Hand-over note, after the visit to the hotel group

The group runs its own hotels and wants an indoor robot that takes meals and parcels from the desk to the guest's door and rides the lift alone. Night staff are short. They will own the robots and pay for every repair, so wheels must be changeable on site with hand tools, without taking the body apart.

What they need:
- Two separate deliveries per trip, each locked until its guest is there. Up to 15 kg each, and each space takes a box 240 wide, 280 deep and 200 high.
- No more than 600 mm wide, 600 deep and 1,100 tall. It must turn on the spot inside a 750 mm circle, because the lifts are small. Under 65 kg empty.
- Eight hours between charges.
- About 1 m/s in corridors, and a stop within 0.5 m from that speed. Service ramps are 1:12. It must hold there, loaded, if power fails.
- Lift sills: steps of 10 mm and gaps of 30 mm, fully loaded.
- Access to the load opens within five seconds. Nothing that closes may press on a hand with more than 75 N.
- Guests lean on whatever is open: allow 250 N downward.
- Half a litre of spilt soup must not reach the works.
- Screen and emergency stop within a standing guest's reach.

It has to use the docks they already own: two flat electrodes, 97.5 and 125 mm above the floor, 29.2 V, 6 A. Lifts are called by radio. Carpet, stone, dry indoor air, luggage trolleys that hit things.

They expect 2,000 a year across the group and its partners. It is a middle-priced product: guests see it, but the purchasing office compares offers.

Our side: we build light service machines by hand on benches. Moulds are affordable at this volume if they open in one straight line, with no moving side cores. There is no automated assembly.

The designer's answer:

**Two loads inside a lift-sized footprint**

The box sizes settle the layout first. Two 240 mm boxes side by side take 480 mm, and the frame, rails and door drives take about 150 more. That makes 630 mm, which is over the limit. So I stack the bays. Each liner is 356 by 256 outside and 380 deep, behind a mouth of 348 by 211. The price is weight high up, so the battery and a 5 mm steel bottom plate of about 7 kg go at the bottom.

The guest stands at the rear, with the doors, the sloping screen and the buttons. The front carries the sensors and charging bars. The lidar looks through a slot open from the front round to both sides, about 225 degrees. A depth camera behind the brow looks down a wedge-shaped recess, 30 mm deep at the top, since a flat front would block its view of the floor near the robot.

The plan has its corners about centres at 176 and 177 mm from the middle, with an 80 mm radius. The turning circle is 2 × (250 + 80) = 660 mm, provided that the robot turns about its own centre. Two driven wheels on the middle line do that. A steered axle would not.

**Keeping the driven wheels on the floor at a sill**

With casters fore and aft and the driven wheels rigid between them, a 10 mm step under the front casters lifts the driven wheels by 10 × 200/356 = 5.6 mm, and the robot stalls in the lift door. So each side gets a rocker. It pivots 115 mm ahead of the axle, with the hub motor behind the pivot and the front caster ahead of it. About a quarter of the pivot's load reaches the wheel, and a coil-over shock absorber (100 N as fitted) adds to it. From its rest position the wheel can drop 11.6 mm and rise 14 mm before the stops.

The rocker is milled from 25 by 40 aluminium bar. With half the laden robot, 417 N, on one front caster turned forwards, its thin end sees 417 × 65 = 27 N m, or 19 MPa. Two steel stanchions hold each pivot and carry on up to the deck, so they also serve as posts. The rear casters hang from hat-shaped steel brackets. Loose nuts on top could be reached only with a base shell off, so M10 nuts are pressed into the brackets, and all four casters unscrew from below. Threadlocker secures their stems.

Laden, the robot weighs 85 kg. A 1:12 ramp takes 69 N, and rolling drag about 17 N. That is 86 × 0.07/2 = 3.0 N m a wheel, against 5 rated and 9 peak from a bought 5.5 inch hub motor. I estimate 270 N on the driven wheels laden, so the tyres need a friction of 0.32. Each motor has a 6 N m power-off brake, and holding on the ramp takes 2.4. Top speed is 1.2 m/s.

The stop ramp is limited by pitching. With the worst load, a single 15 kg pushed into the upper bay, I estimate that the rear casters lift at 2.6 m/s² on the level and at 1.8 going down 1:12. I set 1.7. From 1 m/s that is 0.29 m of braking, if the tyres grip: laden it takes 85 × 1.7 = 144 N on 270, a friction of 0.53. Ramps are taken at 0.3 m/s and braked at 0.8 m/s². At 1.7 there would be little margin against pitching there, and fully laden the tyres would need a friction of (144 + 69)/270 = 0.79 and slip. At 0.8 they need (68 + 69)/270 = 0.51, and the robot stops in 0.06 m.

**Doors that need no room in the corridor**

A hinged leaf as wide as the mouth would swing some 350 mm towards the guest. Instead the doors slide vertically past each other, like a sash window, each parking over the other's bay. The lower door has a 64 mm corner radius and the upper one 77. After the 3 mm wall and 7 mm ribs, nearly 3 mm is left between them. Only one may open at a time, and a gate on the door board enforces it. Both share one pair of 640 mm linear rails, with one carriage per door on each side.

Each door has its own lead screw. A self-locking 2 mm lead would need 2,400 rpm for 80 mm/s, and nobody could push a halted door back. With an 8 mm lead, 600 rpm is enough and the 265 mm stroke takes 3.3 s. The screw can be back-driven, so a brake on the gearmotor locks the door. The drive is limited to 46 N. That takes 59 N mm at the screw, about 120 with half lost to friction, and a 10 W motor at 600 rpm gives 159. A door weighs about 15 N, so a closing lower door presses with about 61 N. A light curtain at each mouth should stop it earlier.

The open upper door's edge lies 25 mm below the mouth of its bay, where guests lean, so their 250 N goes through its nut bracket. With the door's own weight, the 2 mm sheet twists under 265 N at 27 mm. Over a strip 34 mm high that is 158 MPa of shear, or 273 MPa equivalent. S235 would yield, so the bracket is S355. The fascia's edge behind the door, under its rubber trim, may get the same 250 N: over 50 mm that is 3 MPa, and some 26 would buckle it.

**Soup**

Each liner's floor lies 32 mm below the edge of its mouth. With 7 mm, some 320 by 370 mm would hold about 0.7 litres round a drip tray on the level, but a box takes up nearly 0.4 of that, and on a ramp the soup runs to the mouth. With 32 mm, on 1:12 with the mouth downhill and a box against it, the strips beside the box hold 80 × 370 × 16.6 mm = 0.49 litres and the space beyond it 0.11. Less 0.05 for the tray, 0.55 litres stay in, provided the joint to the fascia is tight, so a foam gasket is squeezed there. The light curtain's holes start 33 mm above the floor. A loose drip tray catches the ordinary mess. Under the doors the base shell has a ledge that falls 1 degree outward and carries a foam apron. The button well in the top cap drains over the back through two gutters.

**Frame, skin and how they are made**

The deck is 5 mm aluminium on four turned posts and the stanchions. Four 20 mm extruded uprights rise from it to a head plate. One M6 screw at each upright's end is little better than a hinge, so on each side a 1.5 mm sheet brace ties deck, front upright and head plate together as a shear wall. It also backs the side panel.

At 2,000 a year moulds pay for the visible skin: ABS for the cabinet, PC-ABS for the base, where trolleys hit. Every moulding opens in one line, and holes that lie across it are drilled in jigs. Screws through the base shells clamp steel limiters, so the plastic carries no preload. The frame's sheet parts are laser cut and bent, which needs no tooling of their own. Uprights, door posts and upper-door runners are sawn from extrusions.

**Power and wiring**

I buy a 25.6 V, 20 Ah lithium iron phosphate pack. At an average of 64 W it lasts 512/64 = 8 hours. A 20 A fuse sits beside its plug, ahead of the main switch. The charging bars sit at the dock's two heights on a sprung carrier with 5 mm of travel, and an ideal diode keeps them dead away from the dock. The stop button cuts both door drives at once and signals the wheel driver to brake. A relay then drops the drive supply.

Two trunks in braid climb between liners and side panels, through grommets in deck and head plate. The motor leads keep a loop for the rockers' swing.

**Assembly and repair**

The skids are screwed under the bottom plate, and the rockers are built on the bench and screwed on top of it. Battery, tray and boards follow, then the deck with uprights and braces, shelves, door drives, head plate, front covers, bays, rear base shell and doors. The side panels are lowered over the doors' edges, and the top cap closes it.

For repairs, a hub motor drops out through the bottom plate once four screws and its axle cap are off. Its plug is up at the driver, so a base shell has to come off too. The base shells are screwed from below and from the sides.

**Check against the brief**

- Size: met, 541 by 530 by 983 mm over screws, charging bars and bezel, where 600 by 600 by 1,100 are allowed. Turning circle: met, 660 mm of 750.
- Mass: met by estimate, 55 kg, or about 57 with the larger pack, under the limit of 65; to be weighed.
- Box of 240 by 280 by 200 mm: met. The tray floor is flat over about 270 by 320 mm, with at least 225 mm clear above its rim. A box 200 high passes over the mouth's edge with about 6 mm to spare.
- Payload, 15 kg a bay: to be tested.
- Eight hours: missed. A new pack gives 8.0 on paper with no reserve, so an ageing pack falls short. The pack must grow to 30 Ah: at 80% health 768 × 0.8/64 = 9.6 hours, for about 2.4 kg. It will take some 4.8 litres instead of 3.2, and how that fits under the tray, between the wheel leads, has to be worked out.
- Speed, ramp and holding: met by calculation, with 1.2 m/s for the 1 asked, and on 1:12 3.0 N m of the motor's 5 and 2.4 of the brake's 6. Stop: 0.29 m plus reaction time; to be tested.
- Gaps of 30 mm: a 64 mm caster dips 3.7 mm; to be tested.
- Steps of 10 mm laden: missed from a standstill, where I estimate 6 mm. At 0.3 m/s I expect 12, so the control backs off and takes sills at that speed; to be tested. Steps of 20 mm are beyond these casters.
- Door time: met, 3.3 s of 5. Closing force: 61 N of 75 by calculation, but about 76 if the screw loses only a third to friction; so the motor's limit must be set on each door by the force measured.
- 250 N on an open door: the bracket holds on paper; the whole door and its brake are to be tested.
- Spill: met on paper, 0.55 litres for the half litre asked, with a box in the bay and on a 1:12 ramp. The gasket, and soup that sloshes as the robot drives off, are to be tested.
- Dock: met in height, with bars at 97.5 and 125 mm, and in supply: 29.2 V is full charge for the pack's eight cells, and the 6 A pass a 10 A fuse. Which electrode is plus has to be asked.
- Screen and stop button: met, about 970 mm up, near a standing guest's elbow.
- Trolley knocks: not shown; the 3 mm shells and their fixings have to be tried with a loaded trolley.
- Carpet: not shown. The 17 N of drag is for hard floors; on carpet it has to be measured, and battery life and sills worked out again.
- Separate locks: each door has its own brake; its hold against force is to be tested.
- Lift calls: the bought computer has the radio; to be tested with their lifts.
- Wheel change on site: missed in part. Hand tools are enough, and all four casters unscrew from below, but the robot has to be raised or laid on its side, and for a hub motor a base shell has to come off. A plug in each motor lead, within reach from below, must spare the shell; a place for it clear of the rocker's swing, and an opening to reach it, have to be worked out.
- Cost: not costed; parts, moulds and bench hours have to be priced before release.

Some weak spots remain. Pushed forwards at the top, the empty robot stands only about 54 N before it tips on to its rocker stops. Two skids, turned from polyamide bar, then catch it under the front edge. They stand 16 mm above the floor: 10 for a sill, 3.5 for the dip in braking, and the rest to spare. I estimate the centre of gravity 220 mm behind them by then, so it takes 540 × 0.22/0.97 = 122 N at the top to throw the robot over, against some 75 N on the front casters alone. A push is to be tested, and whether the feet of their docks pass under the skids is to be checked. A pull of 100 N bends a door's free edge by about 7 mm; if a locked door can be prised open there, it needs a catch. With the main switch off, the wheel brakes stay on and the robot cannot be rolled. One with a flat pack could block a lift, so the brakes need a release that works without power. The battery lies under tray and deck with no hatch, so changing it is a workshop job; the group has to be asked whether that will do. The lidar does not see behind, yet the robot backs off its dock and away from sills: sonars in the rear base shell must stop it short of people. Their place under the ledge, their leads and their sockets on the control board have to be worked out.

The model that follows doesn't have the larger pack, the plugs in the motor leads, the brake release that works without power or the sonars at the rear yet, and I won't release it without them.

design.py (build123d, millimetres) builds the pieces and their assembly, and ends with product, the parts list, where each made piece names the folder of its shop programs. Its other words: bodies: what moves as one, the first standing still; joins: how the copies of a body hold; joints: a tree, each at 0 in the pose drawn; stops: copies that meet at the end of a range; loops: pins that close a linkage; couples: gears, screws, belts and cables; followers: pushed along until they touch; rolls: how it runs on the floor; springs: their two ends; order: each copy with the way it comes from, and how far; show: about six seconds of the product at work; along: threaded on before the wire is fixed; carries: the load of its use; yearly: how many are made in a year; spec: the ratings, loads, sizes and flows of such a product; drives: what moves each axis; tools: tool points with their payload; harnesses: wires and cables with their ends, holds and runs, cut to length. Part 1 of 4:

FILE: design.py
"""Hotel delivery robot: a two-wheel base on sprung rockers, under a cabinet with two bays and two sliding doors."""

from functools import cache
from math import acos, asin, atan2, cos, degrees, hypot, radians, sin, sqrt, tan

from build123d import *


SIDES = (-1, 1)
CORNERS = ((-1, -1), (1, -1), (-1, 1), (1, 1))
CLEAR = {2: 2.4, 3: 3.4, 4: 4.5, 5: 5.5, 6: 6.6, 8: 9, 10: 11}
CLINCH_HOLE, PLATE_HOLE = {3: 4.2, 4: 5.4, 5: 6.4, 10: 14}, 5.2

# Skin: every outline has its corners about the same four centres
WALL, SEAM, DRAFT = 3, 0.3, 1
CORNER_X, CORNER_Y = 176, 177
FACE_CROWN = 2920
BULGED, LEAN = (1920, 35), (20000, 190)  # a side's radius, and how far its centre lies past the seam
BASE_R, BODY_R, FLARE_R = 80, 77, 80.5
SKIRT_Z, HIP_Z, LEDGE_Z, FLARE_Z, RIM_Z, TOP_Z = 28, 255, 266, 930, 952, 955
BODY_Z = LEDGE_Z + 0.5

# Base shells
SLOT_Z, SLOT_TOP, SLOT_DRAFT = 189, 225, 0.6
SLOT_BACK, GROOVE_END, GROOVE_DEPTH = -70, 90, 18
SCOOP = ((155, -263, 53, 58), (171, -252, 53, 77), (192, -230, 64, 86))  # z, y of the back, half width there and at y = -272
LIGHT, LIGHT_END, LENS_T = ((95, 154), (113, 178)), 188, 1.6
LIGHT_X, LIGHT_Y, LIGHT_Z = 157, 239, 158  # board
LIGHT_BOARD, LIGHT_HOLES = (108, 36), ((-24, -13), (24, -13))
SONAR_X, SONAR_PITCH, SONAR_Z, SONAR_D = (-187, 0, 187), 32, 243, 18
SONAR_Y, SONAR_BOARD, SONAR_SLEEVE = (-236, -241, -236), (60, 22), (SONAR_D + 0.08, 15.6, 10)
BAR_Z, BAR, NOSE = (97.5, 125), (42, 7, 14), (49, 14, 12.5)
RIM_X, RIM_INSET, CORNER_NOTCH = (-172, -57, 57, 172), 14, 50  # the last: degrees round the corner
SEAM_Z = (80, 236)
LAP_X, LAP_D, LAP_PLAY = 265.9, 16, 0.1  # ears that lap under each seam screw
LIMITER, LIMITER_HOLE = (4.6, 7, 3.4, 12, 1), 7.2  # bore, shank, its length, head, its height
LEDGE_Y, LEDGE_FALL = (190, 262), 1
MAIN_AT, MAIN_Y, MAIN_CUT, MAIN_SCREWS = (-80, 66), 252, (22, 30), [(-11, 230), (11, 230)]  # main switch

# Cabinet shells
RECESS_W, RECESS_FLOOR_W, RECESS_DEPTH = 300, 272, 30
RECESS_TOP, RECESS_STEP, RECESS_FADE, RECESS_R = 924, 907, 300, 7
WINDOW_X, WINDOW_D = (-36, 3, 36), 13
HUMP_FOOT, HUMP_FOOT_Y, HUMP_TOP = (376, 372), 12, (316, 200)
SCREEN_Y, SCREEN_Z, SCREEN_TILT = 88, 968.5, 5.5
BEZEL, SCREEN = (278, 184, 6.3), (268, 166, 4)
VESA = [(sx * 50, sy * 50) for sx, sy in CORNERS]  # VESA 100
SEAL_GAP = 0.7  # for 1 mm of foam between glass and bezel
WELL, WELL_Y, WELL_Z, SCUPPER_X, SCUPPER_W, SCUPPER_FALL = (224, 44), 225, 947, 25, 12, 3
BUTTON_X, CAP_SCREW_X, PEG_X, PEG_Y = (-50, 0, 50), 96, 205, -200
CAP_LEGS = [(-165, 45), (0, -15), (165, 45)]
LOWER_DOOR, UPPER_DOOR = (64, 269.5, 588), (BODY_R, 580, 888)  # corner radius, from z, to z
DOOR_STEP, WEEP = (198, 222, 16), (16, 3.5)  # from y, to y and rise of the upper door's top edge; drain notches under the lower door
HEADER_Z, FIX_Z, DOOR_EDGE, PANEL_X = UPPER_DOOR[2] + 2, 934, CORNER_Y + 1, CORNER_X + BODY_R - WALL
DOOR_RIB, DOOR_RIB_PITCH, DOOR_RIBS, DOOR_RIB_X = (1.8, 1.3, 7), 33, 9, (-215, -165, -55, 55, 165, 215)  # root, tip, depth
STIFFENER, DOOR_RIB_START = (4, 6.5), 7  # thick, deep; it lies between a door's edge and its first rib
LIP_X, PANEL_RIB, PANEL_END, TONGUES = PANEL_X - 3.4, 5, 150, ((-150, -50), (45, 130))
JAMB, JAMB_Y, JAMB_TOP, JAMB_PLAY, DOWEL = (12, 16), 163, FIX_Z + 9, 1, (5, 16)  # door post
FRONT_FIX_X, FRONT_FIX_Y, SIDE_FIX_X, SIDE_FIX_Y = 172, -235, 238, (-110, 110)
REAR_FIX_X, REAR_FIX_Y, VENT_X, VENT_Z = 174, 240, 140, 929
YOKE_Z, YOKE_Y, YOKE_T, YOKE_R, YOKE_SCREWS = (292, 876), 232, 3, 6, [(sx * 140, sz * 10) for sx, sz in CORNERS]
FASCIA_X, FASCIA_Y, FASCIA_CUT, FASCIA_END = 224, 222, 28, 160
LIDAR_Y, LIDAR_D, LIDAR_Z, LIDAR_H = -184, 80, 150, 71
PLATE_Z, PLATE_T = 34, 5

# Running gear
FLOOR = PLATE_Z + PLATE_T
WHEEL_X, WHEEL_D, WHEEL_W = 207, 140, 45  # 5.5 inch hub motor
AXLE_Z, AXLE_D, AXLE_FLATS, AXLE_END, BRAKE_D = WHEEL_D / 2, 16, 14, 135, 84
ROCKER, ROCKER_ENDS, ROCKER_STEP, AXLE_SLOT = (25, 40), (-195, 55), -135, (16.1, 13.5)
CAP_SCREWS, CAP_T, CAP_THREAD = [(sx * 5.5, sy * 16) for sx, sy in CORNERS], 6, (5, 12, 15)
ROCKER_Z = AXLE_Z + AXLE_FLATS / 2 - AXLE_SLOT[1]
PIVOT_Y, PIVOT_Z, PIVOT_SLEEVE, BUSH_D = -115, 75, (12, 8.2, ROCKER[0] + 2.5), 14
SHOCK_Y, SHOCK_Z, SHOCK_LENGTH, SHOCK_PIN, SHOCK_POCKET = -55, 93, 100, (6, 24), (10.5, 28, 20)  # lower eye, eye to eye
SHOCK_SEATS, SHOCK_SPRING, BUMP_STOP, BUMP_ANGLE = (20, 84), (22, 2.2), 12, 7  # over the lower eye; outside, wire; height; degrees of the rocker
STANCHION, STANCHION_T, STANCHION_FOOT, STANCHION_SCREW = (70, 20), 3, 25, (16, 50)  # wide at foot and head
STOP_D, DROOP_STOP = 15, (40, 8)  # y, height
DOCK_SPRING = (13, 0.9, 5, 24)  # outside, wire, coils, free length
CASTER_X, CASTER_Y, CASTER_D, CASTER_H, CASTER_TRAIL = 160, 178, 64, 85, 22
CASTER_TURN = (-120, 0, 0, 0)
CASTER_SCREWS, BRACKET_T = [(sx * 77, sy * 14) for sx, sy in CORNERS], 4
SKIDS, SKID = [(sx * 110, -236) for sx in SIDES], (24, 18)  # across, high; they end 16 over the floor

# Chassis
POSTS, POST_D = [(sx * x, y) for x, y in ((112, -52), (205, 92)) for sx in SIDES], 16
STANCHION_X = (CASTER_X - PIVOT_SLEEVE[2] / 2, CASTER_X + PIVOT_SLEEVE[2] / 2 + STANCHION_T)
DECK_Z, DECK_T = 247, 5
DECK_TOP, POST_LENGTH = DECK_Z + DECK_T, DECK_Z - FLOOR
JAMB_PORT, JAMB_SCREW_Z = (PANEL_X - JAMB[0] / 2, JAMB_Y), (DECK_TOP + JAMB_TOP - FIX_Z, FIX_Z)
POST_THREAD, PILLAR_THREAD = (8, 18, 23), (4, 9, 12)  # size, tapped depth, drilled depth
TAP_DRILL = {3: 2.5, 4: 3.3, 5: 4.2, 6: 5, 8: 6.8, 10: 8.5}
BATTERY, BATTERY_Y, BATTERY_SOCKET = (140, 240, 96), 10, (45, 105)
WALL_X, WALL_SCREW_X, WALL_SCREW_Y, STOP_SCREWS = 72, 85, (-105, 105), [(-25, 134), (25, 134)]
TRAY_Z, TRAY, TRAY_Y = 139, (186, 322), 53
DRIVER, DRIVER_Y, DRIVER_SCREWS = (142, 97, 31), -54, [(sx * 65, sy * 30) for sx, sy in CORNERS]
BOARD_T, STANDOFF = 1.6, 10
CONTROL_BOARD, CONTROL_Y, CONTROL_HOLES = (150, 84), 50, [(x, y) for x in (-70, 0, 70) for y in (-37, 37)]
POWER_BOARD, POWER_Y, POWER_HOLES = (150, 104), 156, [(x, y) for x in (-70, 0, 70) for y in (-47, 47)]
STRIP_X, STRIP_SCREW_X = 264, 241
STAND_Y, STAND_SCREWS, LIDAR_SCREWS = -233.5, [(-30, -208), (30, -208)], [(sx * 22, sy * 22) for sx, sy in CORNERS]
DOCK_Z, DOCK_PIN_X, DOCK_PIN, DOCK_TRAVEL, BAR_SCREW_X, BAR_THREAD = sum(BAR_Z) / 2, 39, 20, 5, 12, (3, 6.5, 8)
DOCK_Y, TERMINAL_SPACER = STAND_Y - DOCK_PIN, (4.5, 3.2, 2.5)
COVER_SCREWS = [(-30, -52), (30, -52)]
TRUNK_X, TRUNK_Y, TRUNK_TIE_X = 197, 5, 130
TRAY_TIE_X, TRAY_TIE_Y, WALL_TIE_Y, WALL_TIE_Z = 84, 20, (-95, 0, 95), 70
FUSE, FUSE_AT, FUSE_SCREWS, FUSE_LEAD_Z = (32, 14, 22), (0, 165), [(-24, 0), (24, 0)], 16
SADDLES, SADDLE_H, SADDLE_SCREW = ((-45, 175, -90), (80, 198, 0)), 7, -14  # x, y, turn
DRIVER_SOCKETS = {"left": (-46, -26, 10, 27), "supply": (-12, -22, 16, 9), "brakes": (4, -38, 8, 6), "can": (18, -22, 13, 6), "right": (46, -26, 10, 27)}  # x, y, mouth

# Cabinet frame
UPRIGHT, UPRIGHT_X, UPRIGHT_Y, HEAD_Z, UPRIGHT_THREAD = 20, 205, (-170, 130), 904, 18
UPRIGHT_VOID, UPRIGHT_VOID_AT, UPRIGHT_TAP = 4.5, 5.75, 12
HEAD_TOP, HEAD_TAB_RISE = HEAD_Z + 2, 12
SHELF_Z, SHELF_X, EAR_RISE, TAB_RISE = (275.5, 629.5), 184, 23.5, 22
BRACE_T, BRACE_Y, BRACE_FOOT, BRACE_SCREWS, BRACE_Z = 1.5, (-181, 50), 234, [(226, y) for y in (-140, -55, 36)], (338, 498, 658, 818)
LINER, LINER_R, LINER_SCREWS = (356, 256, 380), 28, [(sx * 176, sz * 123) for sx, sz in CORNERS]
MOUTH, MOUTH_RISE, TRIM = (348, 211), 12.5, (4.5, 6.5, 300)  # the mouth lies above the bay's middle, its lower edge 32 over the liner's floor
CURTAIN, CURTAIN_X, BEAMS, BEAM_D = (10, 232), 185, range(-90, 111, 20), 4
CURTAIN_SCREWS = [(sx * CURTAIN_X, sz * 80) for sx, sz in CORNERS]
DRIP_TRAY = (292, 340, 10, 1.5)
FASCIA_T, FASCIA_Z, FASCIA_SCREW_X = 1.5, (256, 899), 110
MOUTH_Y = FASCIA_Y - FASCIA_T
LINER_SEAL, LINER_PAD, SILL_SEAL = 3, 2, (4, 1)  # foam, and the pads down to which it is squeezed; thick, and squeezed against the fascia
LINER_Y = MOUTH_Y - LINER_PAD

# Door drive, as it stands for the lower door; the upper door's is the same, turned over about MID_Z
MID_Z, DOOR_TRAVEL, LEAD = sum(YOKE_Z) / 2, 265, 8
RAIL_X, RAIL_Y, RAIL_LENGTH = UPRIGHT_X + UPRIGHT / 2, UPRIGHT_Y[1], 640
RAIL_SCREWS = [MID_Z + k * z for k in SIDES for z in (62.5, 162.5, 262.5)]
BLOCK_X, BLOCK_SCREWS = RAIL_X + 13, [(a * 10, b * 10) for a, b in CORNERS]  # MGN12H
SPINE_Y, SCREW_Y, BUFFER_Y, BUFFER = RAIL_Y - UPRIGHT / 2, 88, 69, 10
NUT_Z, NUT_T, NUT_R = YOKE_Z[0] + 24.5, 2, 3
END_Z, STEADY_Z, MOTOR_Z = NUT_Z - NUT_T / 2 - BUFFER, NUT_Z + NUT_T / 2 + DOOR_TRAVEL + BUFFER, 639
BRACKET_SCREWS, SWITCH_Z = (278, 290, 610, 622), (NUT_Z + 12, NUT_Z + DOOR_TRAVEL - 12)
SWITCH_H, SWITCH_GAP, FLAG, FLAG_SCREWS = 7.5, 1, 15, [(y, NUT_Z - 18) for y in (80, 94)]
MOTOR_SCREWS, MOTOR_LENGTH = [(-14, 0), (14, 0)], 110
JOURNAL, JOURNAL_SEAT, THRUST_WASHER, NUT_SCREWS = 5, 7, (10, 5.1, 0.5), [(0, -8), (0, 8)]
COUPLING, COUPLING_Z, SET_SCREW_Z = (19, 25), 607, (4, 21)

# Head
DOOR_BOARD, DOOR_BOARD_AT, DOOR_HOLES = (130, 90), (80, 20), [(x, y) for x in (-60, 0, 60) for y in (-40, 40)]
COMPUTER, COMPUTER_AT, COMPUTER_SCREWS = (110, 86, 34), (-85, -70), [(sx * 61, sy * 30) for sx, sy in CORNERS]
CAMERA, CAMERA_GAP, CAMERA_SCREW_X, CAMERA_FOOT_Y = (90, 20, 20), 4.5, 22.5, -164
AERIAL_AT, LEAD_HOLE_X, CURTAIN_HOLE, VENT_SCREWS = (90, -130), 182, (205, 175), ((-12, -12), (12, 12))
HEAD_TIES, CROSS_TIES = [(-130, 132), (60, 130), (115, 150)], [(-70, 20), (-70, 110), (-165, 175), (165, 175), (-70, 135)]
MOUNT_Y, MOUNT_Z, MOUNT = 127, (460, 580, 700, 860), (12.5, 3.2)
PORT_Z, BUTTON_DEPTH = HEAD_TOP + 16, 19
PORTS = {"lidar": (-55, 0, 13, 6), "camera": (-25, -43, 13, 6), "screen": (-15, 43, 9, 3.5), "speaker": (-40, 43, 6, 5),
         "supply": (55, 0, 6, 6), "serial": (55, 16, 8, 5), "aerial": (55, -18, 7, 7)}  # place on the computer, mouth


# ---------------------------------------------------------------- features


def facing(x, y, z, way, across=None):
    """The plane through a point whose z points the given way."""
    return Plane((x, y, z), x_dir=across or ((0, 1, 0) if way[0] else (1, 0, 0)), z_dir=way)


UP, DOWN, FORE, AFT, LEFT, RIGHT = (0, 0, 1), (0, 0, -1), (0, -1, 0), (0, 1, 0), (-1, 0, 0), (1, 0, 0)


def discs(plane, points, d, depth, mode=Mode.ADD):
    """Round pads that rise from a plane, or go behind it if depth is negative."""
    with BuildSketch(plane) as s:
        with Locations(*points):
            Circle(d / 2)
    extrude(s.sketch, amount=depth, mode=mode)


def holes(plane, points, d, depth):
    """Holes that go in behind a plane."""
    discs(plane, points, d, -depth, Mode.SUBTRACT)


def cone(plane, d0, d1, length, mode=Mode.ADD):
    """A drafted boss or core: d0 across on the plane, d1 at the given length behind it."""
    with Locations(plane):
        Cone(d1 / 2, d0 / 2, length, align=(Align.CENTER, Align.CENTER, Align.MAX), mode=mode)


def boss(plane, d, length):
    cone(plane, d, d + 2 * length * tan(radians(DRAFT)), length)


def block(xs, ys, zs, mode=Mode.ADD):
    with Locations((sum(xs) / 2, sum(ys) / 2, sum(zs) / 2)):
        Box(*(abs(b - a) for a, b in (xs, ys, zs)), mode=mode)


def rounded(plane, w, h, r=0, at=(0, 0)):
    """A rectangle with round corners, or an oblong."""
    with BuildSketch(plane) as s:
        with Locations(at):
            if not r:
                Rectangle(w, h)
            elif 2 * r < min(w, h):
                RectangleRounded(w, h, r)
            else:
                SlotOverall(max(w, h), min(w, h), rotation=0 if w > h else 90)
    return s.sketch


def outline(plane, points, r=0):
    turning = sum(a[0] * b[1] - a[1] * b[0] for a, b in zip(points, [*points[1:], points[0]]))
    with BuildSketch(plane) as s:
        Polygon(*(points if turning > 0 else points[::-1]), align=None)
        if r:
            fillet(s.vertices(), r)
    return s.sketch


def drafted(plane, w, h, r, rise, at=(0, 0), draft=DRAFT, mode=Mode.ADD):
    """A pad or pocket that narrows as it leaves its plane."""
    less = abs(rise) * tan(radians(draft))
    loft([rounded(plane, w, h, r, at), rounded(plane.offset(rise), w - 2 * less, h - 2 * less, r if 2 * r >= min(w, h) or not r else r - less, at)], ruled=True, mode=mode)


# ---------------------------------------------------------------- skin


def skin_y(x, r):
    """How far the outline with corner radius r lies from the axle at x."""
    if abs(x) > CORNER_X * (1 + r / FACE_CROWN):
        return CORNER_Y + sqrt(r**2 - (abs(x) - CORNER_X) ** 2)
    return CORNER_Y - sqrt(FACE_CROWN**2 - CORNER_X**2) + sqrt((FACE_CROWN + r) ** 2 - x**2)


def plan(z, r, side=None):
    """The outline at height z: crowned faces, round corners, and straight or crowned sides."""
    a, b = asin(CORNER_X / FACE_CROWN), asin((CORNER_Y + side[1]) / side[0]) if side else 0
    arc = [(CORNER_X + r * sin(t), CORNER_Y + r * cos(t)) for t in (a, radians(45), radians(90) - b)]
    with BuildSketch(Plane.XY.offset(z)) as s:
        with BuildLine():
            for k in SIDES:
                near, far = [(k * x, k * y) for x, y in arc], [(-k * x, k * y) for x, y in arc]
                ThreePointArc(*near[::-1])
                ThreePointArc(near[0], (0, k * skin_y(0, r)), far[0])
                ThreePointArc(*far)
                if side:
                    flank = [(CORNER_X - side[0] * cos(b) + sqrt((side[0] + r) ** 2 - (y + side[1]) ** 2), y) for y in (arc[2][1], CORNER_Y / 2, 0)]
                    ThreePointArc(*[(-k * x, k * y) for x, y in flank])
                    ThreePointArc(*[(-k * x, -k * y) for x, y in flank[::-1]])
                else:
                    Line(far[2], (far[2][0], -far[2][1]))
        make_face()
    return s.sketch


@cache
def hull(*rows):
    """A solid through outlines (z, corner radius, side)."""
    with BuildPart() as p:
        loft([plan(*row) for row in rows], ruled=True)
    return p.part


@cache
def column(r, z0, z1, side=None):
    with BuildPart() as p:
        extrude(plan(z0, r, side), amount=z1 - z0, dir=UP)
    return p.part


def base_hull(t):
    """The base, t under its skin; inner faces run out at the top and bottom."""
    rows = [(SKIRT_Z, BASE_R - 3 - t, BULGED), (SKIRT_Z + 6, BASE_R - t, BULGED), (HIP_Z - 0.5 * t, BASE_R - t, BULGED), (LEDGE_Z - 0.5 * t, BODY_R - t, LEAN)]
    return hull((-30, *rows[0][1:]), *rows, (330, *rows[-1][1:])) if t else hull(*rows)


def body_hull(t):
    """The cabinet with its flared top, t under its skin."""
    rows = [(BODY_Z - 40 * t, BODY_R - t), (FLARE_Z, BODY_R - t), (RIM_Z, FLARE_R - t)]
    return hull(*rows, (RIM_Z + 60, FLARE_R - t)) if t else hull(*rows)


def slot_section(mouth, back, t):
    rise, way = abs(mouth - back) * tan(radians(SLOT_DRAFT)), 1 if back > mouth else -1
    return outline(Plane.YZ, [(mouth, SLOT_Z - t), (back + way * t, SLOT_Z + rise - t), (back + way * t, SLOT_TOP - rise + t), (mouth, SLOT_TOP + t)], 2 + t)


@cache
def front_base_form(t):
    with BuildPart() as p:
        add(base_hull(t))
        extrude(slot_section(-275, SLOT_BACK, t), amount=300, both=True, mode=Mode.SUBTRACT)
        scoop = [outline(Plane.XY.offset(z - t * (k == 0) * 2), [(-w - 1.5 * t, -272), (w + 1.5 * t, -272), (b + t, y + 1.3 * t * (k > 0)), (-b - t, y + 1.3 * t * (k > 0))]) for k, (z, y, b, w) in enumerate(SCOOP)]
        loft(scoop, ruled=True, mode=Mode.SUBTRACT)
    return p.part


@cache
def rear_base_form(t):
    with BuildPart() as groove:
        extrude(slot_section(275, GROOVE_END, t), amount=300, both=True)
        add(column(BASE_R - GROOVE_DEPTH - t, SLOT_Z - 20, SLOT_TOP + 20, BULGED), mode=Mode.SUBTRACT)
    return base_hull(t) - groove.part


def rim_screws(end):
    return [(x, end * (skin_y(x, BASE_R) - RIM_INSET)) for x in RIM_X]


def light_window(sx, end, grow=0):
    """A light's outline, slanted at its inner end and wrapped round the corner."""
    (x0, z0), (x1, z1) = LIGHT
    with BuildPart() as p:
        corners = [(x0 - 1.9 * grow, z0 - grow), (280, z0 - grow), (280, z1 + grow), (x1 - 0.5 * grow, z1 + grow)]
        extrude(outline(Plane.XZ, [(sx * x, z) for x, z in corners], 5 + grow), amount=280, dir=(0, end, 0))
        extrude(rounded(Plane.YZ, 120 + 2 * grow, z1 - z0 + 2 * grow, 7 + grow, (end * (LIGHT_END + 60), (z0 + z1) / 2)), amount=270, both=True, mode=Mode.INTERSECT)
    return p.part


def screw_core(top, depth):
    """The drafted hole for a 2.9 tapping screw."""
    cone(top, 2.4, 2.4 - 2 * depth * tan(radians(0.6)), depth, Mode.SUBTRACT)


def light_bosses(end):
    return [facing(sx * LIGHT_X + u, end * LIGHT_Y, LIGHT_Z + v, (0, -end, 0)) for sx in SIDES for u, v in LIGHT_HOLES]


def base_fittings(end):
    """Bosses for the light boards, and tabs that go under the bottom plate."""
    for top in light_bosses(end):
        boss(top, 6, 25)
    for x, y in rim_screws(end):
        drafted(facing(x, y + end * 14, PLATE_Z - 1.7, (0, -end, 0)), 22, 3.5, 0, 21, draft=0.6)


LAPS = [facing(sx * LAP_X, 0, z, (sx, tan(radians(0.6)), 0), UP) for sx in SIDES for z in SEAM_Z]


def beyond_seam(end):
    """The other shell's side of the seam. Each shell keeps an ear of half its wall round a seam screw: the front one inside, the rear one outside."""
    with BuildPart() as p:
        block((-300, 300), (end * SEAM, -end * 300), (0, 300))
        for lap in LAPS:
            holes(lap.offset(WALL), [(0, 0)], LAP_D, 2 * WALL)
            discs(lap.offset(end * LAP_PLAY / 2), [(0, 0)], LAP_D + 2 * SEAM, -end * (WALL + 1))
    return p.part


def base_openings(end):
    """The seam, the light windows, and the notches in the rim."""
    add(beyond_seam(end), mode=Mode.SUBTRACT)
    for sx in SIDES:
        add(light_window(sx, end, -2), mode=Mode.SUBTRACT)
        add(light_window(sx, end) - column(BASE_R - LENS_T - 0.05, 140, 190, BULGED), mode=Mode.SUBTRACT)
        out = Vector(sx * sin(radians(CORNER_NOTCH)), end * cos(radians(CORNER_NOTCH)))
        mouth = Vector(sx * CORNER_X, end * CORNER_Y, SKIRT_Z + 4) + out * (BASE_R + 1)
        drafted(facing(*mouth, tuple(-out), UP), 22, 16, 7, 2.2, draft=55, mode=Mode.SUBTRACT)
    for top in light_bosses(end):
        screw_core(top, skin_y(top.origin.X, BASE_R - WALL) - LIGHT_Y)
    for x, y in rim_screws(end):
        drafted(facing(x, y + end * (RIM_INSET + 1), SKIRT_Z + 4, (0, -end, 0)), 14, 22, 6, 2.4, draft=30, mode=Mode.SUBTRACT)


def limiter_holes(end):
    """The mouths of the closed holes that are drilled in the rim's tabs and the seam's ears."""
    return [facing(x, y, PLATE_Z - LIMITER[2], DOWN) for x, y in rim_screws(end)] + [lap.offset(WALL / 2 + 0.1) for lap in LAPS]


def lidar_notch():  # the lidar passes through it as the shell slides on
    under, r, high = Plane.XY.offset(SLOT_Z - 6), LIDAR_D / 2 + 1.5, SLOT_TOP - SLOT_Z + 3.4
    with BuildPart() as p:
        discs(under, [(0, LIDAR_Y)], 2 * r, high)
        extrude(outline(under, [(0.1 - r, LIDAR_Y), (r - 0.1, LIDAR_Y), (r + 2.5, SLOT_BACK + 10), (-r - 2.5, SLOT_BACK + 10)]), amount=high)
    return p.part


def front_base_moulding():
    heads = [(x + k * SONAR_PITCH / 2, SONAR_Z) for x in SONAR_X for k in SIDES]
    with BuildPart() as p:
        base_fittings(-1)
        for x, z in heads:
            boss(facing(x, 13 - skin_y(x, BASE_R), z, AFT), SONAR_D + 3.4, 20)
        for x, y in zip(SONAR_X, SONAR_Y):
            boss(facing(x, y, SONAR_Z, AFT), 6, 25)
        add(base_hull(WALL / 2), mode=Mode.INTERSECT)
        add(front_base_form(0) - front_base_form(WALL))
        base_openings(-1)
        holes(Plane.XZ.offset(270), heads, SONAR_D, 40)
        for x, y in zip(SONAR_X, SONAR_Y):
            screw_core(facing(x, y, SONAR_Z, AFT), skin_y(x, BASE_R - WALL) + y)
        for z in BAR_Z:
            extrude(rounded(Plane.XZ.offset(250), NOSE[0] + 1, NOSE[1] + 1, 8, (0, z)), amount=20, mode=Mode.SUBTRACT)
        add(lidar_notch(), mode=Mode.SUBTRACT)
    return p.part


def make_front_base_shell():
    with BuildPart() as p:
        add(front_base_moulding())
        for mouth in limiter_holes(-1):
            holes(mouth, [(0, 0)], LIMITER_HOLE, WALL + 1)
    return p.part


LEDGE = Plane(Pos(0, LEDGE_Y[1], LEDGE_Z + 0.2) * Rot(-LEDGE_FALL, 0, 0) * Pos(0, -LEDGE_Y[1]))  # it sheds drips outward, over the rim


def rear_base_moulding():
    x, y, cut = FASCIA_X + 1.5, FASCIA_Y + 3.5, FASCIA_CUT
    with BuildPart() as p:
        extrude(rounded(LEDGE, 540, LEDGE_Y[1] - LEDGE_Y[0], 0, (0, sum(LEDGE_Y) / 2)), amount=-WALL)
        extrude(outline(Plane.XY.offset(HIP_Z), [(-x - 5, y - cut - 8), (x + 5, y - cut - 8), (x - cut, y), (cut - x, y)]), amount=20, mode=Mode.SUBTRACT)
        base_fittings(1)
        add(base_hull(WALL / 2), mode=Mode.INTERSECT)
        add(rear_base_form(0) - rear_base_form(WALL))
        base_openings(1)
        drafted(facing(MAIN_AT[0], 266, MAIN_AT[1], AFT), MAIN_CUT[0] + 5, MAIN_CUT[1] + 5, 3, -12, draft=3, mode=Mode.SUBTRACT)
    return p.part


def make_rear_base_shell():
    with BuildPart() as p:
        add(rear_base_moulding())
        for mouth in limiter_holes(1):
            holes(mouth, [(0, 0)], LIMITER_HOLE, WALL + 1)
    return p.part


def diffuser(sx):
    with BuildPart() as p:
        add(column(BASE_R, 140, 190, BULGED) - column(BASE_R - LENS_T, 130, 200, BULGED))
        add(light_window(sx, -1, -0.2), mode=Mode.INTERSECT)
    return p.part


def make_left_diffuser():
    return diffuser(-1)


def make_right_diffuser():
    return diffuser(1)


FACE_Y = -skin_y(0, BODY_R)
BROW_ANGLE = degrees(atan2(RECESS_TOP - RECESS_STEP, RECESS_DEPTH))
BROW = facing(0, FACE_Y + RECESS_DEPTH / 2, (RECESS_TOP + RECESS_STEP) / 2, (0, -sin(radians(BROW_ANGLE)), -cos(radians(BROW_ANGLE))))


@cache
def front_form(t):
    """The cabinet less the wedge through which the camera looks down."""
    lean = degrees(atan2(RECESS_DEPTH, RECESS_STEP - RECESS_FADE))
    floor = Plane((0, FACE_Y + t, RECESS_FADE)).rotated((-lean, 0, 0)).offset(-200)
    sections = []
    for deep in (-3, RECESS_DEPTH + 9):
        f = deep / RECESS_DEPTH
        top, w = RECESS_TOP - f * (RECESS_TOP - RECESS_STEP) + 1.15 * t, RECESS_W - f * (RECESS_W - RECESS_FLOOR_W) + 2.2 * t
        sections.append(rounded(Plane.XZ.offset(-FACE_Y - deep), w, top, 26 - 10 * f + 1.1 * t, (0, top / 2)))
    with BuildPart() as fill:
        with BuildSketch(floor):
            Rectangle(330, 120)
            with Locations((0, FACE_CROWN)):
                Circle(FACE_CROWN, mode=Mode.INTERSECT)
        extrude(amount=900)
        add(body_hull(t), mode=Mode.INTERSECT)
    with BuildPart() as p:
        add(body_hull(t))
        loft(sections, ruled=True, mode=Mode.SUBTRACT)
        middles = [(e, e @ 0.5) for e in p.edges()]
        fillet([e for e, m in middles if abs(m.X) < RECESS_W / 2 + 5 and RECESS_FADE < m.Z < FLARE_Z - 0.1 and m.Y < 0.1 - skin_y(m.X, BODY_R - t)], RECESS_R - t)
        add(fill.part)
    return p.part


FRONT_FIXINGS = [(sx * FRONT_FIX_X, z) for z in (*(v + TAB_RISE for v in SHELF_Z), HEAD_TOP + HEAD_TAB_RISE) for sx in SIDES]


def front_moulding():
    with BuildPart() as p:
        add(front_form(0) - front_form(WALL))
        block((-300, 300), (-CORNER_Y - SEAM, 300), (200, 1000), Mode.SUBTRACT)
        block((-300, 300), (-300, 300), (RIM_Z - SEAM, 1000), Mode.SUBTRACT)
        for x, z in FRONT_FIXINGS:
            insert_boss(facing(x, FRONT_FIX_Y, z, AFT), skin_y(x, BODY_R - WALL) + FRONT_FIX_Y)
    return p.part


def make_front_shell():
    with BuildPart() as p:
        add(front_moulding())
        holes(BROW.offset(1), [(x, 0) for x in WINDOW_X], WINDOW_D, 6)
    return p.part


def make_camera_window():
    with BuildPart() as p:
        discs(Plane.XY, [(0, 0)], WINDOW_D - 0.1, 2)
    return p.part


def insert_boss(top, height):
    """A boss on the inside of a wall, with the seat for an M4 insert, cored down to the wall."""
    boss(top, 8.6, height + WALL / 2)
    holes(top, [(0, 0)], 5, 6.5)
    cone(top.offset(-6.5), 5, 4.6, height - 6.5, Mode.SUBTRACT)


def make_right_panel():
    x, y = PANEL_X, CORNER_Y - SEAM
    inner = facing(x + 1, 0, 0, LEFT, (0, -1, 0))
    tops = [facing(SIDE_FIX_X, v, FIX_Z, LEFT) for v in SIDE_FIX_Y]
    lip = [(x + 1, -2.8), (LIP_X, -2.6), (LIP_X, 7), (x - 0.8, 7), (x - 0.8, 0), (x + 1, 0)]
    with BuildPart() as p:
        add(body_hull(0) - body_hull(WALL))
        block((200, 300), (-y, y), (200, 1000), Mode.INTERSECT)
        # the line of the header's seam runs on along the side
        drafted(facing(x + WALL, 0, HEADER_Z - 1, RIGHT), 400, 1.4, 0, -0.5, draft=20, mode=Mode.SUBTRACT)
        # one lip lies between front shell and side brace, the other behind the base, with tongues that bear on the deck's edge
        extrude(outline(Plane.XY.offset(BODY_Z + 12), [(u, -y - v) for u, v in lip]), amount=FLARE_Z - BODY_Z - 20)
        extrude(outline(Plane.XZ.offset(-PANEL_END), [(u, BODY_Z - v) for u, v in lip]), amount=PANEL_END + y - 12)
        for ends in TONGUES:
            block((LIP_X, x - 0.8), ends, (DECK_Z + 1, BODY_Z - 6))
        for z in range(340, 900, 65):
            drafted(inner, PANEL_END + y - 8, 1.9, 0, PANEL_RIB + 1, ((y - 8 - PANEL_END) / 2, z))
        for v in (-60, 60):
            drafted(inner, 1.9, 600, 0, PANEL_RIB + 1.5, (v, 590))
        for top in tops:
            insert_boss(top, x + 1 - SIDE_FIX_X)
    return p.part


def make_left_panel():
    with BuildPart() as p:
        add(make_right_panel())
        mirror(about=Plane.XZ, mode=Mode.REPLACE)
    return p.part


LOWER_EDGE_X = CORNER_X + LOWER_DOOR[0]


def jamb_section():
    """A block with a port for the dowel, a groove for the upper door's runner, and a slot for the lower door's hook."""
    x, y, front, back = LOWER_EDGE_X, DOOR_EDGE - JAMB_PLAY, JAMB_Y - JAMB[1] / 2, JAMB_Y + JAMB[1] / 2
    inside, outside, behind = x - WALL - JAMB_PLAY, x + 4 + JAMB_PLAY, DOOR_EDGE + WALL + JAMB_PLAY
    corners = [(SIDE_FIX_X, front), (PANEL_X, front), (PANEL_X, back), (x + 2, back), (x + 2, y - 2), (outside + 2, y - 2), (outside + 2, behind + 2), (x + JAMB_PLAY, behind + 2),
               (x + JAMB_PLAY, behind), (outside, behind), (outside, y), (inside, y), (inside, behind), (inside - 2, behind), (inside - 2, y - 2), (SIDE_FIX_X, y - 2)]
    with BuildSketch(Plane.XY.offset(DECK_TOP)) as s:
        Polygon(*corners, align=None)
        fillet(s.vertices(), 0.5)
        with Locations(JAMB_PORT):
            Circle(DOWEL[0] / 2 - 0.1, mode=Mode.SUBTRACT)
    return s.sketch


def make_door_post():
    """Both ends are drilled alike, so that it serves either side."""
    with BuildPart() as p:
        extrude(jamb_section(), amount=JAMB_TOP - DECK_TOP)
        for end in (facing(*JAMB_PORT, DECK_TOP, DOWN), facing(*JAMB_PORT, JAMB_TOP, UP)):
            holes(end, [(0, 0)], DOWEL[0] - 0.02, DOWEL[1] - 4)
        holes(Plane.YZ.offset(PANEL_X), [(JAMB_Y, z) for z in JAMB_SCREW_Z], 4, JAMB[0])
    return p.part


def door(r, z0, z1, yoke_z):
    """A leaf with a grid of ribs that starts at the edge away from its yoke."""
    tops, (root, tip, deep) = [facing(x, YOKE_Y, yoke_z + z, FORE) for x, z in YOKE_SCREWS], DOOR_RIB
    edge, way = (z1, -1) if yoke_z < MID_Z else (z0, 1)
    levels, under = [edge + way * (DOOR_RIB_START + DOOR_RIB_PITCH * k) for k in range(DOOR_RIBS)], r - WALL
    with BuildPart() as rib:
        add(column(r - 1, -root / 2, root / 2))
        add(hull((-2, under + 0.5), (-root / 2, under + 0.5), (-tip / 2, under - deep), (tip / 2, under - deep), (root / 2, under + 0.5), (2, under + 0.5)), mode=Mode.SUBTRACT)
        block((DOOR_RIB_X[0], DOOR_RIB_X[-1]), (0, 300), (-3, 3), Mode.INTERSECT)
    with BuildPart() as p:
        add(column(r, z0, z1) - column(under, z0 - 1, z1 + 1))
        block((-300, 300), (-300, DOOR_EDGE), (200, 1000), Mode.SUBTRACT)
        with Locations(*((0, 0, z) for z in levels)):
            add(rib.part)
        for x in DOOR_RIB_X:
            foot = facing(x, skin_y(x, under) + 1.5, (levels[0] + levels[-1]) / 2, FORE)
            drafted(foot, root, abs(levels[-1] - levels[0]) + 3, 0, foot.origin.Y - skin_y(x, under - deep - 0.3))
        for top in tops:
            insert_boss(top, skin_y(top.origin.X, under) - YOKE_Y)
    return p.part


def make_lower_door():
    with BuildPart() as p:
        add(door(*LOWER_DOOR, YOKE_Z[0]))
        for sx in SIDES:  # hooks that run in the door posts
            block((sx * (LOWER_EDGE_X - 1), sx * (LOWER_EDGE_X + 4)), (DOOR_EDGE, DOOR_EDGE + WALL), LOWER_DOOR[1:])
        for sx in SIDES:  # the sill drains through these when the door is shut
            extrude(rounded(Plane.XZ.offset(-270), WEEP[0], 2 * WEEP[1], 2, (sx * SCUPPER_X, LOWER_DOOR[1])), amount=35, mode=Mode.SUBTRACT)
    return p.part


def over_step(z):
    """All that lies over a seam which starts at height z on the sides, and steps up round the rear corners."""
    near, far, rise = DOOR_STEP
    with BuildPart() as p:
        extrude(outline(Plane.YZ, [(100, z), (near, z), (far, z + rise), (300, z + rise), (300, 1000), (100, 1000)]), amount=300, both=True)
    return p.part


def make_upper_door():
    r, low, high = UPPER_DOOR
    with BuildPart() as p:
        add(door(r, low, high + DOOR_STEP[2], YOKE_Z[1]))
        add(over_step(high), mode=Mode.SUBTRACT)
    return p.part


def make_door_stiffener():
    """Bonded along the edge away from the yoke, which then gives about 7 mm to a pull of 100 N."""
    r = LOWER_DOOR[0] - WALL
    with BuildPart() as p:
        extrude(plan(0, r) - plan(0, r - STIFFENER[1]), amount=STIFFENER[0], dir=UP)
        block((-CORNER_X, CORNER_X), (0, 300), (-1, 6), Mode.INTERSECT)
    return p.part


def runner_section():
    """A strip that lies on the inside of the upper door's edge, and hooks into the door post."""
    x, y, r = PANEL_X - 0.6, DOOR_EDGE - 4, BODY_R - WALL
    with BuildSketch() as s:
        with Locations((CORNER_X, CORNER_Y)):
            Circle(r)
            Circle(r - 2, mode=Mode.SUBTRACT)
        with Locations((PANEL_X, DOOR_EDGE + 7)):
            Rectangle(20, 14, mode=Mode.INTERSECT)
        Polygon((x, DOOR_EDGE + 1), (PANEL_X - 2, DOOR_EDGE + 1), (PANEL_X - 2, y), (LOWER_EDGE_X + 3, y), (LOWER_EDGE_X + 3, y - 2), (x, y - 2), align=None)
    return s.sketch


def make_door_runner():
    with BuildPart() as p:
        extrude(runner_section(), amount=(UPPER_DOOR[2] - UPPER_DOOR[1]) / 2 - 10, both=True)
    return p.part


def scuppers(t):
    """Two gutters that start 0.5 under the floor of the button well and fall to the back, t under their skin."""
    over = Plane((0, WELL_Y, WELL_Z + 11)).rotated((-SCUPPER_FALL, 0, 0))
    for sx in SIDES:
        drafted(over, SCUPPER_W + 2.4 * t, 70 + 2.4 * t, 0, -11.5 - t, (sx * SCUPPER_X, 35), 10, Mode.SUBTRACT)


def header_draft():
    """What comes off the header's upper edge where it runs along the sides."""
    with BuildPart() as p:
        extrude(outline(Plane.YZ, [(CORNER_Y, RIM_Z - 0.5), (DOOR_STEP[1], RIM_Z), (DOOR_STEP[1], 1000), (CORNER_Y, 1000)]), amount=300, both=True)
    return p.part


def make_door_header():
    tops = [facing(sx * REAR_FIX_X, REAR_FIX_Y, FIX_Z, FORE) for sx in SIDES]
    with BuildPart() as p:
        add(body_hull(0) - body_hull(WALL))
        block((-300, 300), (CORNER_Y + SEAM, 300), (HEADER_Z, 1000), Mode.INTERSECT)
        add(over_step(HEADER_Z), mode=Mode.INTERSECT)
        add(header_draft(), mode=Mode.SUBTRACT)
        for top in tops:
            insert_boss(top, skin_y(REAR_FIX_X, BODY_R - WALL) + 1 - REAR_FIX_Y)
        for sx in SIDES:
            for k in range(-3, 4):
                extrude(rounded(Plane.XZ.offset(-270), 3, 27, 0, (sx * VENT_X + 6 * k, VENT_Z - 4)), amount=25, mode=Mode.SUBTRACT)
        scuppers(WALL + SEAM)
    return p.part


SCREEN_PLANE = Plane((0, SCREEN_Y, SCREEN_Z)).rotated((-SCREEN_TILT, 0, 0))


@cache
def cap_form(t):
    """All that lies t or more under the top: the deck, the screen's hump and the button well."""
    with BuildPart() as p:
        block((-330, 330), (-330, 330), (850, TOP_Z - t))
        foot = rounded(Plane.XY.offset(TOP_Z - t - 0.3), HUMP_FOOT[0] - 0.6 * t, HUMP_FOOT[1], 50, (0, HUMP_FOOT_Y))
        loft([foot, rounded(SCREEN_PLANE.offset(-t), HUMP_TOP[0] - 0.6 * t, HUMP_TOP[1], 24)], ruled=True)
        drafted(Plane.XY.offset(TOP_Z + 1), WELL[0] + 2 * t, WELL[1] + 2 * t, 14 + t, WELL_Z - t - TOP_Z - 1, (0, WELL_Y), 10, Mode.SUBTRACT)
        scuppers(t)
    return p.part


def make_top_cap():
    lip = FLARE_R - WALL - 0.5
    with BuildPart() as p:
        for x, y in CAP_LEGS:  # they carry a hand's push on the screen down to the head plate
            sole = facing(x, y, HEAD_TOP + SEAM, DOWN)
            cone(sole, 19.5, 21, 80)
            cone(sole, 17, 15.5, 80, Mode.SUBTRACT)
        add(cap_form(WALL / 2), mode=Mode.INTERSECT)
        add(cap_form(0) - cap_form(WALL))
        add(hull((930, FLARE_R), (TOP_Z - 1, FLARE_R), (TOP_Z + 30, FLARE_R - 35)), mode=Mode.INTERSECT)
        add(hull((RIM_Z - 5, lip - 0.8), (RIM_Z + 1, lip)) - hull((RIM_Z - 6, lip - 2), (RIM_Z + 2, lip - 2.15)))
        scuppers(0)  # they run on through the lip
        for sx in SIDES:  # pegs for the grommets in the head plate
            tip = facing(sx * PEG_X, PEG_Y, RIM_Z - 53, DOWN)
            cone(tip, 12.2, 13.3, 54)
            cone(tip, 9.6, 8.5, 53, Mode.SUBTRACT)
        extrude(rounded(SCREEN_PLANE.offset(1), SCREEN[0] - 12, SCREEN[1] - 12, 4), amount=6, dir=DOWN, mode=Mode.SUBTRACT)
        holes(Plane.XY.offset(WELL_Z), [(x, WELL_Y) for x in BUTTON_X], 16.2, WALL)  # 16 mm panel cut-outs, IEC 60947-5-1
        holes(Plane.XY.offset(WELL_Z), [(sx * CAP_SCREW_X, WELL_Y) for sx in SIDES], CLEAR[4], WALL)
    return p.part


def make_screen_bezel():
    w, h, high = BEZEL
    with BuildPart() as p:
        drafted(Plane.XY, w, h, 10, high, draft=3)
        fillet(p.edges().group_by(Axis.Z)[-1], 3.5)
        drafted(Plane.XY, w - 5, h - 5, 7.5, SCREEN[2] + SEAL_GAP, draft=3, mode=Mode.SUBTRACT)
        drafted(Plane.XY.offset(high), SCREEN[0] - 7, SCREEN[1] - 7, 4, -3, draft=20, mode=Mode.SUBTRACT)
    return p.part


def make_screen_gasket():
    with BuildPart() as p:
        extrude(rounded(Plane.XY, *SCREEN[:2], 5), amount=1)
        extrude(rounded(Plane.XY, SCREEN[0] - 7, SCREEN[1] - 7, 3), amount=1, mode=Mode.SUBTRACT)
    return p.part


def make_sonar_sleeve():
    return tube(*SONAR_SLEEVE)


def make_sill_gasket():
    """An apron of closed-cell foam on the ledge: it presses on the fascia, and the lower door shuts on it."""
    t, squeeze = SILL_SEAL
    x, y, cut = FASCIA_X, FASCIA_Y - squeeze, FASCIA_CUT
    with BuildPart() as p:
        extrude(plan(0, LOWER_DOOR[0] + 2.5), amount=t, dir=UP)
        block((-300, 300), (-300, FASCIA_Y - cut), (0, t), Mode.SUBTRACT)
        extrude(outline(Plane.XY, [(-x, y - cut), (x, y - cut), (x - cut, y), (cut - x, y)]), amount=t, mode=Mode.SUBTRACT)
    return p.part


def make_screen_strap():
    with BuildPart() as p:
        extrude(rounded(Plane.XY, 18, SCREEN[1] + 8, 3), amount=2)
        holes(Plane.XY.offset(2), [(0, k * VESA[0][1]) for k in SIDES], CLEAR[4], 2)
    return p.part


# ---------------------------------------------------------------- chassis


def strip(plane, points, t, width, inner=1):
    """Sheet that is bent along a middle line; inner is the bend radius in thicknesses."""
    spots = [Vector(*v) for v in points]
    ways = [(b - a).normalized() for a, b in zip(spots, spots[1:])]
    left, right, corners = [], [], []
    for spot, a, b in zip(spots, [ways[0], *ways], [*ways, ways[-1]]):
        aside = Vector(-a.Y - b.Y, a.X + b.X) * (t / 2 / (1 + a.dot(b)))
        left.append(spot + aside)
        right.append(spot - aside)
        if abs(turn := a.cross(b).Z) > 1e-6:
            corners += [(left[-1], t * (inner + (turn < 0))), (right[-1], t * (inner + (turn > 0)))]
    with BuildSketch(plane) as s:
        Polygon(*right, *left[::-1], align=None)
        for corner, r in corners:
            fillet(s.vertices().sort_by_distance(corner)[0], r)
    extrude(s.sketch, amount=width / 2, both=True)


def tube(outer, inner, length):
    with BuildPart() as p:
        with BuildSketch():
            Circle(outer / 2)
            Circle(inner / 2, mode=Mode.SUBTRACT)
        extrude(amount=length)
    return p.part


def tapped(plane, points, size, deep, drilled):
    holes(plane, points, size, deep)
    holes(plane, points, TAP_DRILL[size], drilled)


def tie_slots(plane, points, depth, along_x=False):
    """Pairs of slots with a bridge between them for a cable tie."""
    w = max(3, depth)
    aside = 2.5 + w / 2
    for x, y in points:
        for k in SIDES:
            slot = rounded(plane, 7, w, 1, (x, y + k * aside)) if along_x else rounded(plane, w, 7, 1, (x + k * aside, y))
            extrude(slot, amount=-depth, mode=Mode.SUBTRACT)


def about(centre, points):
    return [(centre[0] + u, centre[1] + v) for u, v in points]


CASTERS = [(sx * CASTER_X, sy * CASTER_Y) for sx, sy in CORNERS]
WALL_SCREWS = [(sx * WALL_SCREW_X, BATTERY_Y + y) for sx in SIDES for y in WALL_SCREW_Y]
BATTERY_STOP_SCREWS = [(x, BATTERY_Y + k * y) for k in SIDES for x, y in STOP_SCREWS]
STRIP_SCREWS = [(sx * STRIP_SCREW_X, 0) for sx in SIDES]
UPRIGHTS = [(sx * UPRIGHT_X, y) for y in UPRIGHT_Y for sx in SIDES]
TRUNKS = [(sx * TRUNK_X, TRUNK_Y) for sx in SIDES]
FOOT_HOLES, HEAD_HOLE = [(-STANCHION_SCREW[0], SHOCK_Y - k * STANCHION_SCREW[1]) for k in (1, 0)], [(-STANCHION_SCREW[0], SHOCK_Y)]
STANCHION_FEET, STANCHION_HEADS = ([(sx * (x + u), y) for sx in SIDES for x in STANCHION_X for u, y in spots] for spots in (FOOT_HOLES, HEAD_HOLE))
SADDLE_SCREWS = [(x + SADDLE_SCREW * cos(radians(turn)), y + SADDLE_SCREW * sin(radians(turn))) for x, y, turn in SADDLES]
BRACE_FEET = [(sx * x, y) for sx in SIDES for x, y in BRACE_SCREWS]

def make_bottom_plate():
    top = Plane.XY.offset(PLATE_T)
    with BuildPart() as p:
        extrude(plan(0, BASE_R - 7), amount=PLATE_T, dir=UP)
        for sx in SIDES:  # a hub motor and its axle cap come out downward
            extrude(rounded(top, WHEEL_W + 9, WHEEL_D + 4, 6, (sx * WHEEL_X, 0)), amount=-PLATE_T, mode=Mode.SUBTRACT)
            extrude(rounded(top, 60, 52, 6, (sx * CASTER_X, 0)), amount=-PLATE_T, mode=Mode.SUBTRACT)
            extrude(rounded(top, 30, BRAKE_D + 8, 4, (sx * (WHEEL_X - WHEEL_W / 2), 0)), amount=-PLATE_T, mode=Mode.SUBTRACT)
        for k in range(-3, 4):  # air inlet
            extrude(rounded(top, 6, 50, 3, (16 * k, 200)), amount=-PLATE_T, mode=Mode.SUBTRACT)
        holes(top, CASTERS, 2 * CASTER_TRAIL + CASTER_D + 14, PLATE_T)
        holes(top, POSTS, CLEAR[8], PLATE_T)
        holes(top, STAND_SCREWS, CLEAR[5], PLATE_T)
        holes(top, WALL_SCREWS + STRIP_SCREWS + STANCHION_FEET + about((MAIN_AT[0], 0), MAIN_SCREWS), PLATE_HOLE, PLATE_T)
        holes(top, [v for c in CASTERS[2:] for v in about(c, CASTER_SCREWS)], 5, PLATE_T)
        holes(top, rim_screws(-1) + rim_screws(1) + BATTERY_STOP_SCREWS + about(FUSE_AT, FUSE_SCREWS), 4, PLATE_T)
        holes(top, [(sx * CASTER_X, DROOP_STOP[0]) for sx in SIDES], 4, PLATE_T)
        holes(top, SKIDS, CLEAR[4], PLATE_T)
    return p.part


def make_skid():
    """It catches the robot when it is pushed over forwards; its z points down."""
    with BuildPart() as p:
        discs(Plane.XY, [(0, 0)], *SKID)
        chamfer(p.edges().group_by(Axis.Z)[-1], 4)
        holes(facing(0, 0, 0, DOWN), [(0, 0)], 5, 6.5)
    return p.part


def make_caster_bracket():
    t, high = BRACKET_T, CASTER_H - FLOOR
    half = [(85, t / 2), (61, t / 2), (61, high + t / 2)]
    with BuildPart() as p:
        strip(Plane.XZ, [(-x, z) for x, z in half] + half[::-1], t, 50)
        holes(Plane.XY.offset(high + t), [(0, 0)], CLINCH_HOLE[10], t)
        holes(Plane.XY.offset(t), CASTER_SCREWS, CLEAR[5], t)
    return p.part


def pillar(d, length, thread):
    with BuildPart() as p:
        discs(Plane.XY, [(0, 0)], d, length)
        chamfer(p.edges().filter_by(GeomType.CIRCLE), 0.5)
        for end in (facing(0, 0, 0, DOWN), Plane.XY.offset(length)):
            tapped(end, [(0, 0)], *thread)
    return p.part


def make_post():
    return pillar(POST_D, POST_LENGTH, POST_THREAD)


def make_cap_pillar():
    return pillar(10, WELL_Z - WALL - HEAD_TOP, PILLAR_THREAD)


def make_rocker():
    """It carries the shock absorber and hub motor behind its pivot, and the front caster ahead of it."""
    w, high = ROCKER
    with BuildPart() as p:
        block((-w / 2, w / 2), ROCKER_ENDS, (0, high))
        holes(Plane.YZ.offset(w / 2), [(PIVOT_Y, PIVOT_Z - ROCKER_Z)], BUSH_D, w)
        holes(Plane.YZ.offset(w / 2), [(SHOCK_Y, SHOCK_Z - ROCKER_Z)], SHOCK_PIN[0] - 0.02, w)
        chamfer(p.edges().filter_by(GeomType.CIRCLE), 0.5)
        extrude(rounded(Plane.XY.offset(high), *SHOCK_POCKET[:2], 6, (0, SHOCK_Y)), amount=-SHOCK_POCKET[2], mode=Mode.SUBTRACT)
        extrude(rounded(Plane.XY, w, AXLE_SLOT[0]), amount=AXLE_SLOT[1], mode=Mode.SUBTRACT)
        block((-w, w), (ROCKER_ENDS[0], ROCKER_STEP), (0, CASTER_H - ROCKER_Z), Mode.SUBTRACT)
        holes(Plane.XY.offset(high), [(0, -CASTER_Y)], 10, high)
        tapped(facing(0, 0, 0, DOWN), CAP_SCREWS, *CAP_THREAD)
    return p.part


def make_pivot_sleeve():
    with BuildPart() as p:
        add(tube(*PIVOT_SLEEVE))
        chamfer([e for e in p.edges().filter_by(GeomType.CIRCLE) if 2 * e.radius > PIVOT_SLEEVE[1] + 1], 0.5)
    return p.part


def make_stanchion():
    """One stands on each side of the right rocker, holds its pivot and shock absorber, and goes on up to the deck behind the lidar slot."""
    t, (foot, head) = STANCHION_T, STANCHION
    back, nose = SHOCK_Y + head / 2, PIVOT_Y - 12
    side = [(back, FLOOR), (back, DECK_Z), (back - head, DECK_Z), (back - head, SLOT_Z - 15), (nose, PIVOT_Z + 12), (nose, PIVOT_Z - 8), (back - foot, FLOOR + 12), (back - foot, FLOOR)]
    with BuildPart() as p:
        strip(Plane.XZ.offset(-(back + nose) / 2), [(-STANCHION_FOOT, FLOOR + t / 2), (-t / 2, FLOOR + t / 2), (-t / 2, DECK_Z - t / 2), (-STANCHION_FOOT, DECK_Z - t / 2)], t, back - nose)
        extrude(outline(Plane.YZ, side), amount=-STANCHION_FOOT, mode=Mode.INTERSECT)
        holes(Plane.YZ, [(PIVOT_Y, PIVOT_Z), (SHOCK_Y, SHOCK_Z + SHOCK_LENGTH)], PIVOT_SLEEVE[1], t)
        holes(Plane.XY.offset(FLOOR + t), FOOT_HOLES, CLINCH_HOLE[5], t)
        holes(Plane.XY.offset(DECK_Z), HEAD_HOLE, CLINCH_HOLE[5], t)
    return p.part


def make_left_stanchion():
    with BuildPart() as p:
        add(make_stanchion())
        mirror(about=Plane.YZ, mode=Mode.REPLACE)
    return p.part


def make_axle_cap():
    with BuildPart() as p:
        extrude(rounded(Plane.XY, ROCKER[0], 50, 4), amount=CAP_T)
        holes(Plane.XY.offset(CAP_T), CAP_SCREWS, 6, CAP_T)
    return p.part


def make_switch_bracket():
    """Its top is a roof over the switch's tabs."""
    roof = MAIN_AT[1] + 26
    with BuildPart() as p:
        strip(Plane.YZ, [(MAIN_Y - 30, FLOOR + 1), (MAIN_Y - 1, FLOOR + 1), (MAIN_Y - 1, roof), (MAIN_Y - 44, roof)], 2, 40)
        extrude(rounded(facing(0, MAIN_Y, MAIN_AT[1], AFT), *MAIN_CUT), amount=-2, mode=Mode.SUBTRACT)  # 22 x 30 rocker switch cut-out
        holes(Plane.XY.offset(FLOOR + 2), MAIN_SCREWS, CLINCH_HOLE[4], 2)
    return p.part


def make_battery_wall():
    high, edge = TRAY_Z - FLOOR, TRAY[0] / 2
    with BuildPart() as p:
        strip(Plane.XZ, [(edge, 1), (WALL_X, 1), (WALL_X, high - 1), (edge, high - 1)], 2, BATTERY[1] - 4)
        holes(Plane.XY.offset(high), [(WALL_SCREW_X, y) for y in WALL_SCREW_Y], CLINCH_HOLE[4], high)
        tie_slots(Plane.YZ.offset(WALL_X + 1), [(y, WALL_TIE_Z) for y in WALL_TIE_Y], 2, along_x=True)
        tie_slots(Plane.XY.offset(high), [(TRAY_TIE_X, k * (TRAY_TIE_Y - BATTERY_Y)) for k in SIDES], 2)
        for k in SIDES:
            extrude(rounded(Plane.YZ.offset(WALL_X + 1), 64, 36, 8, (k * 42, 38)), amount=-2, mode=Mode.SUBTRACT)
    return p.part


def make_battery_stop():
    y = BATTERY[1] / 2 + 1.2
    with BuildPart() as p:
        strip(Plane.YZ, [(y, 36), (y, 1), (y + 21, 1)], 2, 80)
        holes(Plane.XY.offset(2), STOP_SCREWS, CLEAR[4], 2)
    return p.part


def make_battery_pad():
    with BuildPart() as p:
        extrude(rounded(Plane.XY, 100, 200, 8), amount=6)
    return p.part


def make_electronics_tray():
    top = Plane.XY.offset(2)
    with BuildPart() as p:
        extrude(rounded(Plane.XY, *TRAY, 6, (0, TRAY_Y)), amount=2)
        holes(top, WALL_SCREWS, CLEAR[4], 2)
        holes(top, about((0, DRIVER_Y), DRIVER_SCREWS) + SADDLE_SCREWS, CLINCH_HOLE[4], 2)
        holes(top, about((0, CONTROL_Y), CONTROL_HOLES) + about((0, POWER_Y), POWER_HOLES), CLINCH_HOLE[3], 2)
        tie_slots(top, [(sx * TRAY_TIE_X, TRAY_TIE_Y) for sx in SIDES], 2)
    return p.part


def make_deck():
    top, edge = Plane.XY.offset(DECK_T), LIP_X - SEAM
    half = [(edge, -186), (edge, -26), (249, -20), (249, 20), (edge, 26), (edge, 140), (251, 150), (251, 174), (180, 200)]
    with BuildPart() as p:
        extrude(outline(Plane.XY, half + [(-x, y) for x, y in half[::-1]], 10), amount=DECK_T)
        extrude(rounded(top, 170, 150, 20, (0, 90)), amount=-DECK_T, mode=Mode.SUBTRACT)
        holes(top, POSTS, CLEAR[8], DECK_T)
        holes(top, UPRIGHTS, CLEAR[6], DECK_T)
        holes(top, STANCHION_HEADS, 6, DECK_T)
        holes(top, STRIP_SCREWS + BRACE_FEET + [(sx * JAMB_PORT[0], JAMB_Y) for sx in SIDES], PLATE_HOLE, DECK_T)
        holes(top, COVER_SCREWS, 4, DECK_T)
        holes(top, TRUNKS, 28, DECK_T)
        tie_slots(top, [(sx * TRUNK_TIE_X, TRUNK_Y) for sx in SIDES], DECK_T, along_x=True)
    return p.part
